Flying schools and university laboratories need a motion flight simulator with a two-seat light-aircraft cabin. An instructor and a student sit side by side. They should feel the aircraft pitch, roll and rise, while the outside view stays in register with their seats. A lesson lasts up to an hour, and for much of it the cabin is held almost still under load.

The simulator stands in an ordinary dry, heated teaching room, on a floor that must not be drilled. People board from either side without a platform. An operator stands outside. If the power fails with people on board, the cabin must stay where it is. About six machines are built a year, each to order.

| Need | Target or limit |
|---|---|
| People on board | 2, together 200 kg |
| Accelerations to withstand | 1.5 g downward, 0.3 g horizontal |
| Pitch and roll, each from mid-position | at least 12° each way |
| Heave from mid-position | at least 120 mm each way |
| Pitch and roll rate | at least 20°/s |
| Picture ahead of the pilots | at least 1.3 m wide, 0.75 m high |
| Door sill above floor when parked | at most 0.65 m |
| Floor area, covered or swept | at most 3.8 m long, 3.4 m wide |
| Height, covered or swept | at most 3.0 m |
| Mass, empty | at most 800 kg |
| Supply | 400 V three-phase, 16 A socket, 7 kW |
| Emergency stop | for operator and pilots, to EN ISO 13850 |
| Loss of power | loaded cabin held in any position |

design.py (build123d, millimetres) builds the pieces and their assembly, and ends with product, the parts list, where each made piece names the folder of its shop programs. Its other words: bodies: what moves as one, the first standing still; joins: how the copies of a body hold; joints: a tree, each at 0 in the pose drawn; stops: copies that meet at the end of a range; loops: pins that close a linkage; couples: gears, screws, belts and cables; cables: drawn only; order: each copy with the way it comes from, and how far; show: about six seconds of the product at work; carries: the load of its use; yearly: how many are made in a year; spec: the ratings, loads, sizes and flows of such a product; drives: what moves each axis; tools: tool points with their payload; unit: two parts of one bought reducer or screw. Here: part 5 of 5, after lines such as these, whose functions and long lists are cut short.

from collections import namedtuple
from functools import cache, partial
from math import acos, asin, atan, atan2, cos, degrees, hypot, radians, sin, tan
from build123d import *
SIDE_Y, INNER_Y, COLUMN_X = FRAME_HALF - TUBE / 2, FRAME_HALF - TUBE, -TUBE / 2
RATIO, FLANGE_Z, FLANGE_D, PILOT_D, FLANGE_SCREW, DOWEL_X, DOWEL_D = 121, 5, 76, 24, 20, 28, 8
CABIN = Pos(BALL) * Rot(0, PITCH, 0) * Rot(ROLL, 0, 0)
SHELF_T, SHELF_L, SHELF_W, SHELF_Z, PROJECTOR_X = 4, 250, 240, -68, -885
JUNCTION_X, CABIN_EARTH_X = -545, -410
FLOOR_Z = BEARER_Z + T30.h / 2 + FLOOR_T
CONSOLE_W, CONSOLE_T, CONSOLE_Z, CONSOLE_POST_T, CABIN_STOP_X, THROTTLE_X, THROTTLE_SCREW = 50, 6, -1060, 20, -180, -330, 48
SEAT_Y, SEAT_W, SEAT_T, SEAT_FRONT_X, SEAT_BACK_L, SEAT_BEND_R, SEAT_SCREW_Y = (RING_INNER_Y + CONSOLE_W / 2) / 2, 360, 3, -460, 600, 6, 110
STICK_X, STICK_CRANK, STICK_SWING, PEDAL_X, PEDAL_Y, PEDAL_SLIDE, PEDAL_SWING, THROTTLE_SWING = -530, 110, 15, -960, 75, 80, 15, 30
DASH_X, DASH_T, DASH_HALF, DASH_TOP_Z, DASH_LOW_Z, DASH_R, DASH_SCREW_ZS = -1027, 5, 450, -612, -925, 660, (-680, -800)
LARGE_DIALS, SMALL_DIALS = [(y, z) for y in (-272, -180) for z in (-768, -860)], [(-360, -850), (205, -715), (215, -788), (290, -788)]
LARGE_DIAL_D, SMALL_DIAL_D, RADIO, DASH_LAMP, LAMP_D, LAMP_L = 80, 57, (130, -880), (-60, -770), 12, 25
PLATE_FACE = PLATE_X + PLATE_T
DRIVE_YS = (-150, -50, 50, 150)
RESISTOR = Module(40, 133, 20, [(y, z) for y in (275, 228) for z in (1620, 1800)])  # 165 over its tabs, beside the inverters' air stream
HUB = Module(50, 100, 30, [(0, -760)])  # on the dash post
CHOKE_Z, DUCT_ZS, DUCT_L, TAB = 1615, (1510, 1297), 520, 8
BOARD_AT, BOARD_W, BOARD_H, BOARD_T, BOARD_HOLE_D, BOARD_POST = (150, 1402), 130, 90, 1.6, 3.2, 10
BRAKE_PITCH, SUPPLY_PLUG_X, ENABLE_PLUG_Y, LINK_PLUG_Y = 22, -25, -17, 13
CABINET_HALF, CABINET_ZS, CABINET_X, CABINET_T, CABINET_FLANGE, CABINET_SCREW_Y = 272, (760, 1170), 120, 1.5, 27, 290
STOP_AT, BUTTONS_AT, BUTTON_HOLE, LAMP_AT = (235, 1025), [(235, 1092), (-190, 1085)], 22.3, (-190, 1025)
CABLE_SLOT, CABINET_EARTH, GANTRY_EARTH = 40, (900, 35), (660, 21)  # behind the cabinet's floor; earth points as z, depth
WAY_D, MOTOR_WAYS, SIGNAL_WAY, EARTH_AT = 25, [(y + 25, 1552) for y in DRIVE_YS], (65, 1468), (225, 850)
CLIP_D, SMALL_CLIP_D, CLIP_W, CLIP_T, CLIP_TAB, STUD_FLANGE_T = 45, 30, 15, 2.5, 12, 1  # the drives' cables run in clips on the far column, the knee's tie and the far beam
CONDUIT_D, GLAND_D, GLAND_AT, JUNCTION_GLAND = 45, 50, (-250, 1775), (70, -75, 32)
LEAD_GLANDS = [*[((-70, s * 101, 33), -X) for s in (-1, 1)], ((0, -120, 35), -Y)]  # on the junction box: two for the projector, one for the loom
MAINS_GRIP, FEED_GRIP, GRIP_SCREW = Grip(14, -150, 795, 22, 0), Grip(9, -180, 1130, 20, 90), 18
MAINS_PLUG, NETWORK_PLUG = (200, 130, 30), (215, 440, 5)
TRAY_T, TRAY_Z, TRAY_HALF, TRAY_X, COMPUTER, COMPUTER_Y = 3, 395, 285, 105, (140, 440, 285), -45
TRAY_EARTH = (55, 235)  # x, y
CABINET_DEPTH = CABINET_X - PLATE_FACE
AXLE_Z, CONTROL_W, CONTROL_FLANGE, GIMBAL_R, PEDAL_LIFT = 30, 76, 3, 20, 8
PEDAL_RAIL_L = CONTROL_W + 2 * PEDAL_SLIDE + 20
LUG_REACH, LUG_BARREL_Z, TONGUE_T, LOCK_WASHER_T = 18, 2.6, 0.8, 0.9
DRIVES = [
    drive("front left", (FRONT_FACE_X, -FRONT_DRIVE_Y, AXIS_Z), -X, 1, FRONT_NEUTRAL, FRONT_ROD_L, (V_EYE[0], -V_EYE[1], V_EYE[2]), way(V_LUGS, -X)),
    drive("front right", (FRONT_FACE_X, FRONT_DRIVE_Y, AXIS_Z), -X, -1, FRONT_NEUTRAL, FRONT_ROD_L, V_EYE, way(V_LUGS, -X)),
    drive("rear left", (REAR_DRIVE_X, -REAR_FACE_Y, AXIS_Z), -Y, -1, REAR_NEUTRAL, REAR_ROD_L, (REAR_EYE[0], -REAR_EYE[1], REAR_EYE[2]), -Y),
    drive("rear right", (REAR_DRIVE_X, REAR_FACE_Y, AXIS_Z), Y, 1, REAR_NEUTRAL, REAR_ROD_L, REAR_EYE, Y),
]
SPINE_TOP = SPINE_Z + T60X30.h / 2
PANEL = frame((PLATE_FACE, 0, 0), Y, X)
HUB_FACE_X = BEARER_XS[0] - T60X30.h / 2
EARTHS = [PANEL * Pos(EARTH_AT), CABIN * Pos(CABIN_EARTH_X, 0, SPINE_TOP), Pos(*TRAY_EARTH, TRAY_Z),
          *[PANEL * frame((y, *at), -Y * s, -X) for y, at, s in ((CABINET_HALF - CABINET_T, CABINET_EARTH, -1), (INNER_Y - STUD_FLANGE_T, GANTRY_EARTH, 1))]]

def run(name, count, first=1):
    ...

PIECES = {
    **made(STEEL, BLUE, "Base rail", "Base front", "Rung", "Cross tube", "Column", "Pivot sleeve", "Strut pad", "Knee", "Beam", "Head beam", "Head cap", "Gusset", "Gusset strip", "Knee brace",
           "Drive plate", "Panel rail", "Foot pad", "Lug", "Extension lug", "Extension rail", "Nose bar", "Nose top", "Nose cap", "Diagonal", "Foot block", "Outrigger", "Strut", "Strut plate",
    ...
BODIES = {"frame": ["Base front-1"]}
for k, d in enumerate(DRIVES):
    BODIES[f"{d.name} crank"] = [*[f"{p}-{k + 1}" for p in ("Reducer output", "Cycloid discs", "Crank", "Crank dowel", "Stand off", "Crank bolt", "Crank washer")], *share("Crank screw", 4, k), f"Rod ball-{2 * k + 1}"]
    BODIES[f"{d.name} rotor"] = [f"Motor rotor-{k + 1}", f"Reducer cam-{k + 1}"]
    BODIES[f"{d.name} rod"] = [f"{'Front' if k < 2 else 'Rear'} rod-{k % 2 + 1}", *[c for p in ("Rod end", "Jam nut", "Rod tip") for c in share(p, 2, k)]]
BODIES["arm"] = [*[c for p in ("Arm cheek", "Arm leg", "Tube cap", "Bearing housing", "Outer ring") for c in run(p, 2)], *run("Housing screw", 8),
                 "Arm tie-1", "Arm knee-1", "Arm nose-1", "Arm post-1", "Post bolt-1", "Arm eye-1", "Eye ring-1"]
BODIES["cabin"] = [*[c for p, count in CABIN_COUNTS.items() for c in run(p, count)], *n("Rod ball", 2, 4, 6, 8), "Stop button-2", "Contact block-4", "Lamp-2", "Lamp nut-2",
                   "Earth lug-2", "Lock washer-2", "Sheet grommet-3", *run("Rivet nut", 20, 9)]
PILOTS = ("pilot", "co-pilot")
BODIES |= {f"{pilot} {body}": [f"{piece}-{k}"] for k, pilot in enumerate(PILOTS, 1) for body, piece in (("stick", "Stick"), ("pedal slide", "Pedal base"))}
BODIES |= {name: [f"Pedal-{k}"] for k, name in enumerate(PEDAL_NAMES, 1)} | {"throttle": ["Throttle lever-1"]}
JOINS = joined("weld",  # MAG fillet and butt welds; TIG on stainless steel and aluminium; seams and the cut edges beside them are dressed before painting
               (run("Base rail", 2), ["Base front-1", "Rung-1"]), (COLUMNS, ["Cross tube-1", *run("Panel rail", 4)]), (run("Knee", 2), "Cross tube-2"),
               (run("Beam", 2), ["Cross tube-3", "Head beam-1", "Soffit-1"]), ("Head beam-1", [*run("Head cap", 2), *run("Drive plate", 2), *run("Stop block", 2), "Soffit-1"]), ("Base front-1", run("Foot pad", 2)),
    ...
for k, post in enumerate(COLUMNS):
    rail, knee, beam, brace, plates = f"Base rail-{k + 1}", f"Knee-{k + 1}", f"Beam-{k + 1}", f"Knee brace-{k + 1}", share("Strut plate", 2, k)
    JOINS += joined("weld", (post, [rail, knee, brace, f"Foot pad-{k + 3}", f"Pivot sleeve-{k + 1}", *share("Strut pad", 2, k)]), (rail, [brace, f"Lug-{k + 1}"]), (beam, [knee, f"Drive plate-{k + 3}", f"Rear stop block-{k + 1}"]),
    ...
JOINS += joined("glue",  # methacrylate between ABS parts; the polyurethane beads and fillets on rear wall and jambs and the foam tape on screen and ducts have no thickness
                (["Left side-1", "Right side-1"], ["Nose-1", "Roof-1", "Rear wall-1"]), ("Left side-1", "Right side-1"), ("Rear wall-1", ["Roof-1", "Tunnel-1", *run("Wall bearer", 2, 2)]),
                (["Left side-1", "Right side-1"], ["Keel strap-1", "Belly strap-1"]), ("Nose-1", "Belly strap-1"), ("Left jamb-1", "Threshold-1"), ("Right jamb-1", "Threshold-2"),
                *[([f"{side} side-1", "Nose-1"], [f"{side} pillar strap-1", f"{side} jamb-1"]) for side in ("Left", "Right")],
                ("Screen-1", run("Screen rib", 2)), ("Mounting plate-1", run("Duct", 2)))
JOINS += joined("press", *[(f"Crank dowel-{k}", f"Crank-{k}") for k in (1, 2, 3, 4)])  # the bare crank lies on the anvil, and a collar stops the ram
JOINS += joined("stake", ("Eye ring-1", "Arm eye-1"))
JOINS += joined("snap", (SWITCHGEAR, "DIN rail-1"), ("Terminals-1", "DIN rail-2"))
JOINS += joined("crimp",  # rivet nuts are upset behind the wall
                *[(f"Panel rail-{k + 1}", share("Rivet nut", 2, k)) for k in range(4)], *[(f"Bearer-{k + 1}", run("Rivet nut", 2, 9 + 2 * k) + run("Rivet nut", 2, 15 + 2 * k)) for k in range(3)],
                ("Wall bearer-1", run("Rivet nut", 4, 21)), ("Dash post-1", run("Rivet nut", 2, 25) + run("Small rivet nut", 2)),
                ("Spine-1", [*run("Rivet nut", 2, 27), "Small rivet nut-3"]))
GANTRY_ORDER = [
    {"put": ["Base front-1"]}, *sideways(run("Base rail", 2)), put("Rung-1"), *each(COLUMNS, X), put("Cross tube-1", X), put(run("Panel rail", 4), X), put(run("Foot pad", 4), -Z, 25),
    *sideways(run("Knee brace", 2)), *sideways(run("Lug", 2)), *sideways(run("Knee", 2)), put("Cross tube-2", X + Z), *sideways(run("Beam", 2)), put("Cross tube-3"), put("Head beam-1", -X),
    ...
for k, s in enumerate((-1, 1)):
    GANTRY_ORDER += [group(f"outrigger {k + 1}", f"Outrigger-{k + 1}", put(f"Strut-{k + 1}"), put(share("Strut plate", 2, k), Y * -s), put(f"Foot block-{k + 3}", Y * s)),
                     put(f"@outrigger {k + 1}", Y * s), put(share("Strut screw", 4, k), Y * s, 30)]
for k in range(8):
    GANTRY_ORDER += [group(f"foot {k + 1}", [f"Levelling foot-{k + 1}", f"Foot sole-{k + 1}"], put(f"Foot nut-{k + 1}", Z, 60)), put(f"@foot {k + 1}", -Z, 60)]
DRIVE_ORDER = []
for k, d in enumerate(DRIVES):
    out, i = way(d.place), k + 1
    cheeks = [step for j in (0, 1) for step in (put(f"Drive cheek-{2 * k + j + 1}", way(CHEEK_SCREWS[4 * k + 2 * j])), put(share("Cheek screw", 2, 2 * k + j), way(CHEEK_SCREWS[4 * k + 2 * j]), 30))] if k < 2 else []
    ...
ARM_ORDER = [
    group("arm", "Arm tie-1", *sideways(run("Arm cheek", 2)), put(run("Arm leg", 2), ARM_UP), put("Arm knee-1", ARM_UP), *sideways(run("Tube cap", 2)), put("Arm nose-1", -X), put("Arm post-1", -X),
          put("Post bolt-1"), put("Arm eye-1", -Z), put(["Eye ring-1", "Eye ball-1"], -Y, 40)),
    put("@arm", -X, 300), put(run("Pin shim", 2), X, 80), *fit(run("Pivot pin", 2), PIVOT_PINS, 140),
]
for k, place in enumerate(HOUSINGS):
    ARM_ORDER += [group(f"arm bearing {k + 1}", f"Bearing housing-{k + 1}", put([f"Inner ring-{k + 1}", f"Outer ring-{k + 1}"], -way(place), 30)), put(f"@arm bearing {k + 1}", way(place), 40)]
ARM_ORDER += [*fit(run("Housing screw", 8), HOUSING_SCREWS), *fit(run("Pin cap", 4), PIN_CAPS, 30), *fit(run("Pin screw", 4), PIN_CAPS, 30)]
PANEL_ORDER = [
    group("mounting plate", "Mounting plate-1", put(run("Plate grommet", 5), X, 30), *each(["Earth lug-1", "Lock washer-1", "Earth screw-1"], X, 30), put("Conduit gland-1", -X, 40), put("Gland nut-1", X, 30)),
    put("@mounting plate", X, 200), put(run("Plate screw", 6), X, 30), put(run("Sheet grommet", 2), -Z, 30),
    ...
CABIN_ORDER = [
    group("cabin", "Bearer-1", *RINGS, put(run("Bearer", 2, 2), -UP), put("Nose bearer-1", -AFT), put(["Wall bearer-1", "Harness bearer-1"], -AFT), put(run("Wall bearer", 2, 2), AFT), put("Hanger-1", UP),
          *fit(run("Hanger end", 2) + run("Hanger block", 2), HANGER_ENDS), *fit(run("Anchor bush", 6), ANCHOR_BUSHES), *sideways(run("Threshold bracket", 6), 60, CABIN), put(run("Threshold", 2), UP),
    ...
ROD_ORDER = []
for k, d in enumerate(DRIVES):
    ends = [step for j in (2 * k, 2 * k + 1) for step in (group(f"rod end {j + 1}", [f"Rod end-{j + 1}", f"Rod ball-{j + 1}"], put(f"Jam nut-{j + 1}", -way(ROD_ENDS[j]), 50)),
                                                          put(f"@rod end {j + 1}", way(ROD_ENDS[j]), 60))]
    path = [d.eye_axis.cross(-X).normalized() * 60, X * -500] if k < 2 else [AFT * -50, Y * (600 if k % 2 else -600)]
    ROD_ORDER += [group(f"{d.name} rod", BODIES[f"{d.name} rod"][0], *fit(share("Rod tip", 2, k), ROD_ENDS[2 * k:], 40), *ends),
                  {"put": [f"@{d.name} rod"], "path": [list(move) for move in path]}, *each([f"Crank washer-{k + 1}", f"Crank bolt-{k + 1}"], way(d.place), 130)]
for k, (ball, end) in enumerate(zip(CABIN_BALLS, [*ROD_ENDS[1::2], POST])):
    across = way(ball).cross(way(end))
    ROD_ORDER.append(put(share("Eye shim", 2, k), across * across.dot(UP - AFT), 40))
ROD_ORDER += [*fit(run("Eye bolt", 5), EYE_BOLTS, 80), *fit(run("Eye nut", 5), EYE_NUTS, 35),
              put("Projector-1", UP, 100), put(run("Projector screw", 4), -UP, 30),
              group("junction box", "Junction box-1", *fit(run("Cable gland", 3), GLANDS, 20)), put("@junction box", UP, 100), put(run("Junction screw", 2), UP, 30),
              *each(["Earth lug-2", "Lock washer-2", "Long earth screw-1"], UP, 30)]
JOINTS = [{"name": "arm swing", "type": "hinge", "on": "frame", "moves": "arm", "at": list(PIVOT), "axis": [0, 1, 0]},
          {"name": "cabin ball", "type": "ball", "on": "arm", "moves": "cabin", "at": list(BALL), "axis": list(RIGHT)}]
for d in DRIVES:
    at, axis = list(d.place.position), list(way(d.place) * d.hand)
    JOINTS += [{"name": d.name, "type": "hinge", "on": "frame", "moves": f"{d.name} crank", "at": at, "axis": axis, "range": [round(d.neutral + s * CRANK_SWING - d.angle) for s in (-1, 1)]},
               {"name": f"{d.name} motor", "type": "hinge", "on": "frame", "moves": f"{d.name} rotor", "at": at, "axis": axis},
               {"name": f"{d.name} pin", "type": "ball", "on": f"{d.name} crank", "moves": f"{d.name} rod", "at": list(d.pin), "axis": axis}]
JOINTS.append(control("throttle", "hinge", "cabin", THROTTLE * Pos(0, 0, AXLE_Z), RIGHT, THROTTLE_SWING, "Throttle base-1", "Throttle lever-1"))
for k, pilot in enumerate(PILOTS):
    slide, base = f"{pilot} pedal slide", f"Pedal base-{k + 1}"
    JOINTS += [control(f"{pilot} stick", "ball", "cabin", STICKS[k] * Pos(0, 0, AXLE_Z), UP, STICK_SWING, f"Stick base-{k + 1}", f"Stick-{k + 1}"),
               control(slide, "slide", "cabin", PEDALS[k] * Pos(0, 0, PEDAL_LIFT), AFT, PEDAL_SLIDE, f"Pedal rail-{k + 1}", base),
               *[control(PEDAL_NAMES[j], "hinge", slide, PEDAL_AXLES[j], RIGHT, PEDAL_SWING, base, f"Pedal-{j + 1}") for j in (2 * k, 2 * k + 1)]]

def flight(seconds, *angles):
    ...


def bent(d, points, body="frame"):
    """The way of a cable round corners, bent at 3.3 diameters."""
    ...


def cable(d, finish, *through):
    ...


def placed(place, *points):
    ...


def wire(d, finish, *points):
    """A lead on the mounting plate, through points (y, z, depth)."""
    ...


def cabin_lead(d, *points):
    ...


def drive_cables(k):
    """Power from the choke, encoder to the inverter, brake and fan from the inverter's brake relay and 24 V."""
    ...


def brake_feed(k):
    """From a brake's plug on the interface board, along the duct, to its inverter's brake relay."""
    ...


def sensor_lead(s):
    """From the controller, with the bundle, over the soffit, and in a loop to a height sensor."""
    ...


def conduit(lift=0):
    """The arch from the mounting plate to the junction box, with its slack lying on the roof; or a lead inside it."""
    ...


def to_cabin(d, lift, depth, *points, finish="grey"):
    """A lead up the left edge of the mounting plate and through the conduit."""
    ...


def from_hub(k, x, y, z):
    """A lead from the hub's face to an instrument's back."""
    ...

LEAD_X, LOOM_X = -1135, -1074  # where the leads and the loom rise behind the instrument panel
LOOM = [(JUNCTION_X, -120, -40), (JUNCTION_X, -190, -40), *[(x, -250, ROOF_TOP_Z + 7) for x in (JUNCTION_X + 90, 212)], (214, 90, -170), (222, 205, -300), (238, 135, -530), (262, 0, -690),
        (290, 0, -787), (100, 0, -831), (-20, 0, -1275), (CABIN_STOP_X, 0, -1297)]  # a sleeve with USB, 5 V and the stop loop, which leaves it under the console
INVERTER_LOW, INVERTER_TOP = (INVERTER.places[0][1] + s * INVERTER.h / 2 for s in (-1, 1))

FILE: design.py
# Rails and drivers:
#   400 V 3~ 16 A: plug > terminals > breaker C16 > residual current breaker > two contactors in series > terminals > four inverters (4 A, 8 A peak each), looped through
#   each motor (3.2 A): its inverter > choke > 4G1.5 screened cable; its encoder: back to that inverter; a braking resistor on each inverter
#   230 V 4 A, one phase ahead of the contactors: 24 V supply, computer, and through the conduit the projector and the cabin's 5 V 6 A supply
#   24 V 10 A: controller, safety relay, contactor coils, ready lamp, the inverters' logic, four motor fans (0.25 A each, always on), and the interface board with the brakes (1 A each)
#   control cable, 12 cores: safety relay > four inverters, looped through: 24 V, both safe-torque-off channels, quick stop, and their four ready contacts in series
#   each brake is lifted through three switches in series: the safety relay's contact on the board's enable, the board's MOSFET, and its own inverter's brake relay,
#     which is closed only while that motor has torque; a four-core cable takes brake and fan from the inverter to the motor
#   stop loop, two channels: both stop buttons and the ready contacts > safety relay, so that one tripped inverter stops all four; reset and start run through the contactors' mirror contacts
#   a stop (category 1): quick stop at once; 0.3 s later the relay takes away safe torque off, both contactors and the board's enable, and the springs close the brakes
#   signals: computer > Ethernet > controller > RS-485 > inverters and board; two height sensors > controller
# computer > its HDBaseT transmitter card > screened Cat 6 through the conduit > receiver in the junction box > HDMI to the projector, and 4.3 m of USB to the hub
#   hub > dials, radio, lamp, sticks, pedals, throttle
#   earth: terminals > lugs on bare metal on the mounting plate, the cabinet, the far column, the computer's tray and, through the conduit, the roof frame
CABLES = [
    cable(14, "black", bent(14, [*placed(PANEL, (MAINS_GRIP.y, 825, MAINS_GRIP.depth), (MAINS_GRIP.y, 730, MAINS_GRIP.depth), (MAINS_GRIP.y, 730, 175)), (127, -30, 590), (127, -88, 200), (127, -88, 7), (150, 0, 7), (MAINS_PLUG[0], 80, MAINS_PLUG[2]), MAINS_PLUG])),
    cable(6, "white", bent(6, [(60, 175, 450), (60, 300, 450), (60, 320, 3), (10, 700, 3), (20, 930, 3), (110, 900, 3), (95, 820, 3), (30, 600, 3), (70, 430, 3), (150, NETWORK_PLUG[1], NETWORK_PLUG[2]), NETWORK_PLUG])),
    wire(4, "green", (-10, EARTH_AT[1], 18), *[(EARTH_AT[0] - LUG_REACH - k, EARTH_AT[1], depth) for k, depth in ((35, 18), (15, LUG_BARREL_Z), (0, LUG_BARREL_Z))]),
    *[wire(10, "grey", (y, 875, 22), (y, 957.5, 22)) for y in (-190, -110, -30)],
    *[wire(10, "grey", (a, 1042.5, 45), (a, 1085, 45), (b, 1085, 45), (b, 1042.5, 45)) for a, b in ((-190, -110), (-25, 50))],
    wire(10, "grey", (35, 957.5, 22), (35, 864, 22), (-10, 864, 22)),
    wire(9, "grey", (-66, 875, 20), *[(y, FEED_GRIP.z, FEED_GRIP.depth) for y in (-66, -225)], (-225, 1882, 20), (-163, 1882, 20), (-163, INVERTER_TOP, 20)),
    wire(7, "yellow", (118, 1050, 38), (118, 1124, 38), (-150, 1124, 38), (-200, 1250, 20), (-200, 1655, 20), (-185, INVERTER_LOW, 24)),
    *[wire(d, finish, (y + 22, INVERTER_TOP, depth), (y + 22, 1879, depth), (y + 78, 1879, depth), (y + 78, INVERTER_TOP, depth))
      for y in DRIVE_YS[:3] for d, finish, depth in ((8, "grey", 20), (7, "black", 36), (5, "grey", 62))],
    *[wire(6, "white", (y, INVERTER_TOP, 50), *[(u, 1945 - 9 * k, 50) for u in (y, end + 5 * (-1) ** k)], *[(end + 5 * (-1) ** k, z + 50, depth) for depth in (50, 17.5)])
      for k, (y, (end, z)) in enumerate(zip(DRIVE_YS, RESISTOR.places))],
    *[wire(8, "black", (y, INVERTER_LOW, 44), (y, CHOKE_Z + 45, 44)) for y in DRIVE_YS],
    *[c for k in range(4) for c in drive_cables(k)],
    *[brake_feed(k) for k in range(4)],
    *[sensor_lead(s) for s in (-1, 1)],
    wire(7, "grey", (-54, 875, 20), (-54, 1110, 20), (100, 1110, 20), (100, 1165.5, 20)),
    wire(6, "red", *[(BOARD_AT[0] + SUPPLY_PLUG_X, z, 17) for z in (1250.5, BOARD_AT[1] - BOARD_H / 2)]),
    wire(5, "red", (75, 1250.5, 24), (75, 1335, 24), (0, 1335, 24), (0, 1352, 24)),
    wire(5, "red", (128, 1165.5, 60), (128, 1050, 60)),
    *[wire(5, "red", (a, 950, 60), (a, z, 60), (b, z, 60), (b, 957.5, 60)) for a, z, b in ((100, 925, 60), (112, 910, -5))],
    *[wire(5, "yellow", *start, (y, z, 76), (y, z, CABINET_DEPTH - CABINET_T - 46)) for (y, z), start in
      zip((STOP_AT, *BUTTONS_AT), ([(137.5, STOP_AT[1], 76)], *[[(115 + s * 5, 1050, 76), (115 + s * 5, z, 76)] for s, (_, z) in zip((1, -1), BUTTONS_AT)]))],
    wire(4, "red", (98, 1050, 88), (98, 1066, 88), (LAMP_AT[0], 1066, 100), *[(*LAMP_AT, depth) for depth in (100, CABINET_DEPTH - LAMP_L)]),
    wire(5, "yellow", (98, 1050, 30), (98, 1140, 30), (50, 1140, 17), *[(y, BOARD_AT[1] + ENABLE_PLUG_Y, 17) for y in (50, BOARD_AT[0] - BOARD_W / 2)]),
    wire(5, "white", *[(y, BOARD_AT[1] + LINK_PLUG_Y, 17) for y in (30, BOARD_AT[0] - BOARD_W / 2)]),
    wire(5, "white", (-100, 1452, 33), (-100, 1660, 33), (-115, INVERTER_LOW, 33)),
    wire(8, "black", (-195, 825, 22), (-195, 720, 22), (-297, 720, 78), (-297, TRAY_Z + 40, 78), (-257, TRAY_Z + 40, 78)),
    wire(6, "white", (-257, TRAY_Z + 40, 50), (-290, TRAY_Z + 40, 50), (-290, 680, 50), (-228, 735, 30), (-228, 790, 30), (-240, 830, 52), (-240, 1402, 52), (-120, 1402, 52)),
    cable(CONDUIT_D, "black", conduit()),
    to_cabin(8, -7, 14.5, (-210, 850, 14.5), (GLAND_AT[0], 850, 14.5)),
    to_cabin(8, 2, 23.5, (-257, TRAY_Z + 40, 106), (-297, TRAY_Z + 40, 106), (-297, 690, 106), (-262, 745, 23.5), (-262, 1000, 23.5), (GLAND_AT[0], 1120, 23.5)),
    to_cabin(5, 9, 30.5, (108, 1050, 47), (108, 1150, 47), (-200, 1150, 47), (-225, 1150, 30.5), (GLAND_AT[0], 1150, 30.5)),
    to_cabin(4, 15, 35.5, (-210, 850, 28), (GLAND_AT[0], 850, 35.5), finish="green"),
    cable(4, "green", bent(4, placed(EARTHS[1], (JUNCTION_X + 70 - CABIN_EARTH_X, 0, 20), (-48, 0, 20), (-30, 0, LUG_BARREL_Z), (-LUG_REACH, 0, LUG_BARREL_Z)), "cabin")),
    wire(4, "green", (-30, 825, 22), (-30, 700, 22), (TRAY_EARTH[1], 700, 22), *[(TRAY_EARTH[1], TRAY_Z + LUG_BARREL_Z, depth) for depth in (22, TRAY_EARTH[0] - LUG_REACH - PLATE_FACE)]),
    wire(4, "green", (-10, 838, CABINET_EARTH[1]), *[(CABINET_HALF - CABINET_T - LUG_BARREL_Z, z, CABINET_EARTH[1]) for z in (838, CABINET_EARTH[0] - LUG_REACH)]),
    wire(4, "green", *[(y, z, GANTRY_EARTH[1]) for y, z in ((-18, 825), (-18, 745), *[(INNER_Y - STUD_FLANGE_T - LUG_BARREL_Z, z) for z in (745, GANTRY_EARTH[0] + LUG_REACH)])]),
    *[cabin_lead(8, *[(x, y, SPINE_TOP + z) for x in (JUNCTION_X - 70, PROJECTOR_X + 100)]) for (_, y, z), _ in LEAD_GLANDS[:2]],
    cabin_lead(12, *LOOM, (-600, 0, -1340), (LOOM_X, 0, -1345), (LOOM_X, 0, HUB.places[0][1] - HUB.h / 2)),
    cable(4, "black", bent(12, placed(CABIN, *LOOM, (CABIN_STOP_X, 0, CONSOLE_Z - CONSOLE_T - 46)), "cabin")),
    *[from_hub(k, DASH_X + DASH_T - depth, *at) for k, (depth, at) in enumerate([*[(45, at) for at in SMALL_DIALS + LARGE_DIALS], (90, RADIO), (LAMP_L, DASH_LAMP)])],
    *[cabin_lead(4, (STICK_X, s * (SEAT_Y - 38), FLOOR_Z + 12), (STICK_X, s * 40, FLOOR_Z + 12), (-1068, s * 40, FLOOR_Z + 3), (-1068, s * 40, -785), (-1068, s * HUB.w / 2, -785)) for s in (-1, 1)],
    *[cabin_lead(4, *[(x, s * SEAT_Y, FLOOR_Z + 12) for x in (PEDAL_X - PEDAL_RAIL_L / 2, LEAD_X)], (LEAD_X, s * 6, FLOOR_Z + 12), (LEAD_X + 20, s * 6, -790), (HUB_FACE_X - HUB.d, s * 6, -790)) for s in (-1, 1)],
    cabin_lead(4, *[(x, -15, CONSOLE_Z + 8) for x in (THROTTLE_X - CONTROL_W / 2, -465)], *[(x, -15, FLOOR_Z - 6) for x in (-465, -1000)], *[(x, -48, -1100) for x in (-1000, -1078)],
               (-1078, -48, -765), (-1078, -HUB.w / 2, -765)),
]

product = {
    "name": "Suspended-cabin motion flight simulator",
    "yearly": 6,
    "pieces": PIECES,
    "bodies": BODIES,
    "joins": JOINS,
    "joints": JOINTS,
    "stops": [{"joint": f"{pilot} pedal slide", "at": s * PEDAL_SLIDE, "between": [f"Pedal base-{k}", f"Pedal rail-{k}"]} for k, pilot in enumerate(PILOTS, 1) for s in (-1, 1)],
    "loops": [{"between": [f"{d.name} rod", "cabin"], "type": "ball", "at": list(d.eye), "axis": list(d.eye_axis)} for d in DRIVES],
    "couples": [{"follows": f"{d.name} motor", "drive": d.name, "ratio": -RATIO, "between": [f"Reducer cam-{k}", f"Cycloid discs-{k}"], "unit": True} for k, d in enumerate(DRIVES, 1)],
    "drives": [{"joint": d.name, "by": [f"Motor stator-{k}", f"Motor rotor-{k}"], "rated": 400, "peak": 800, "speed": 145, "brake": True} for k, d in enumerate(DRIVES, 1)],
    "tools": [{"on": "Bearer-3", "at": list((CABIN * Pos(-200, 0, -950)).position), "payload_kg": 200}],
    "carries": [{"on": run("Seat pan", 2), "newtons": 3000}],  # two people at 1.5 g
    "cables": CABLES,
    "order": [*GANTRY_ORDER, *DRIVE_ORDER, *ARM_ORDER, *PANEL_ORDER, *CABIN_ORDER, *ROD_ORDER],
    "show": [flight(1, 0, 0, 0, 0), flight(1, 18, 18, -20, -20), flight(1, -25, -25, 25, 25), flight(1, 0, 0, -30, 30), flight(1, -10, 10, 30, -30), flight(1, 30, 30, 30, 30), flight(1, -35, -35, -35, -35),
             {"move": {d.name: 0 for d in DRIVES}, "seconds": 1}],
    "spec": {"grams": 692000, "volts": 400, "watts": 7000},
}
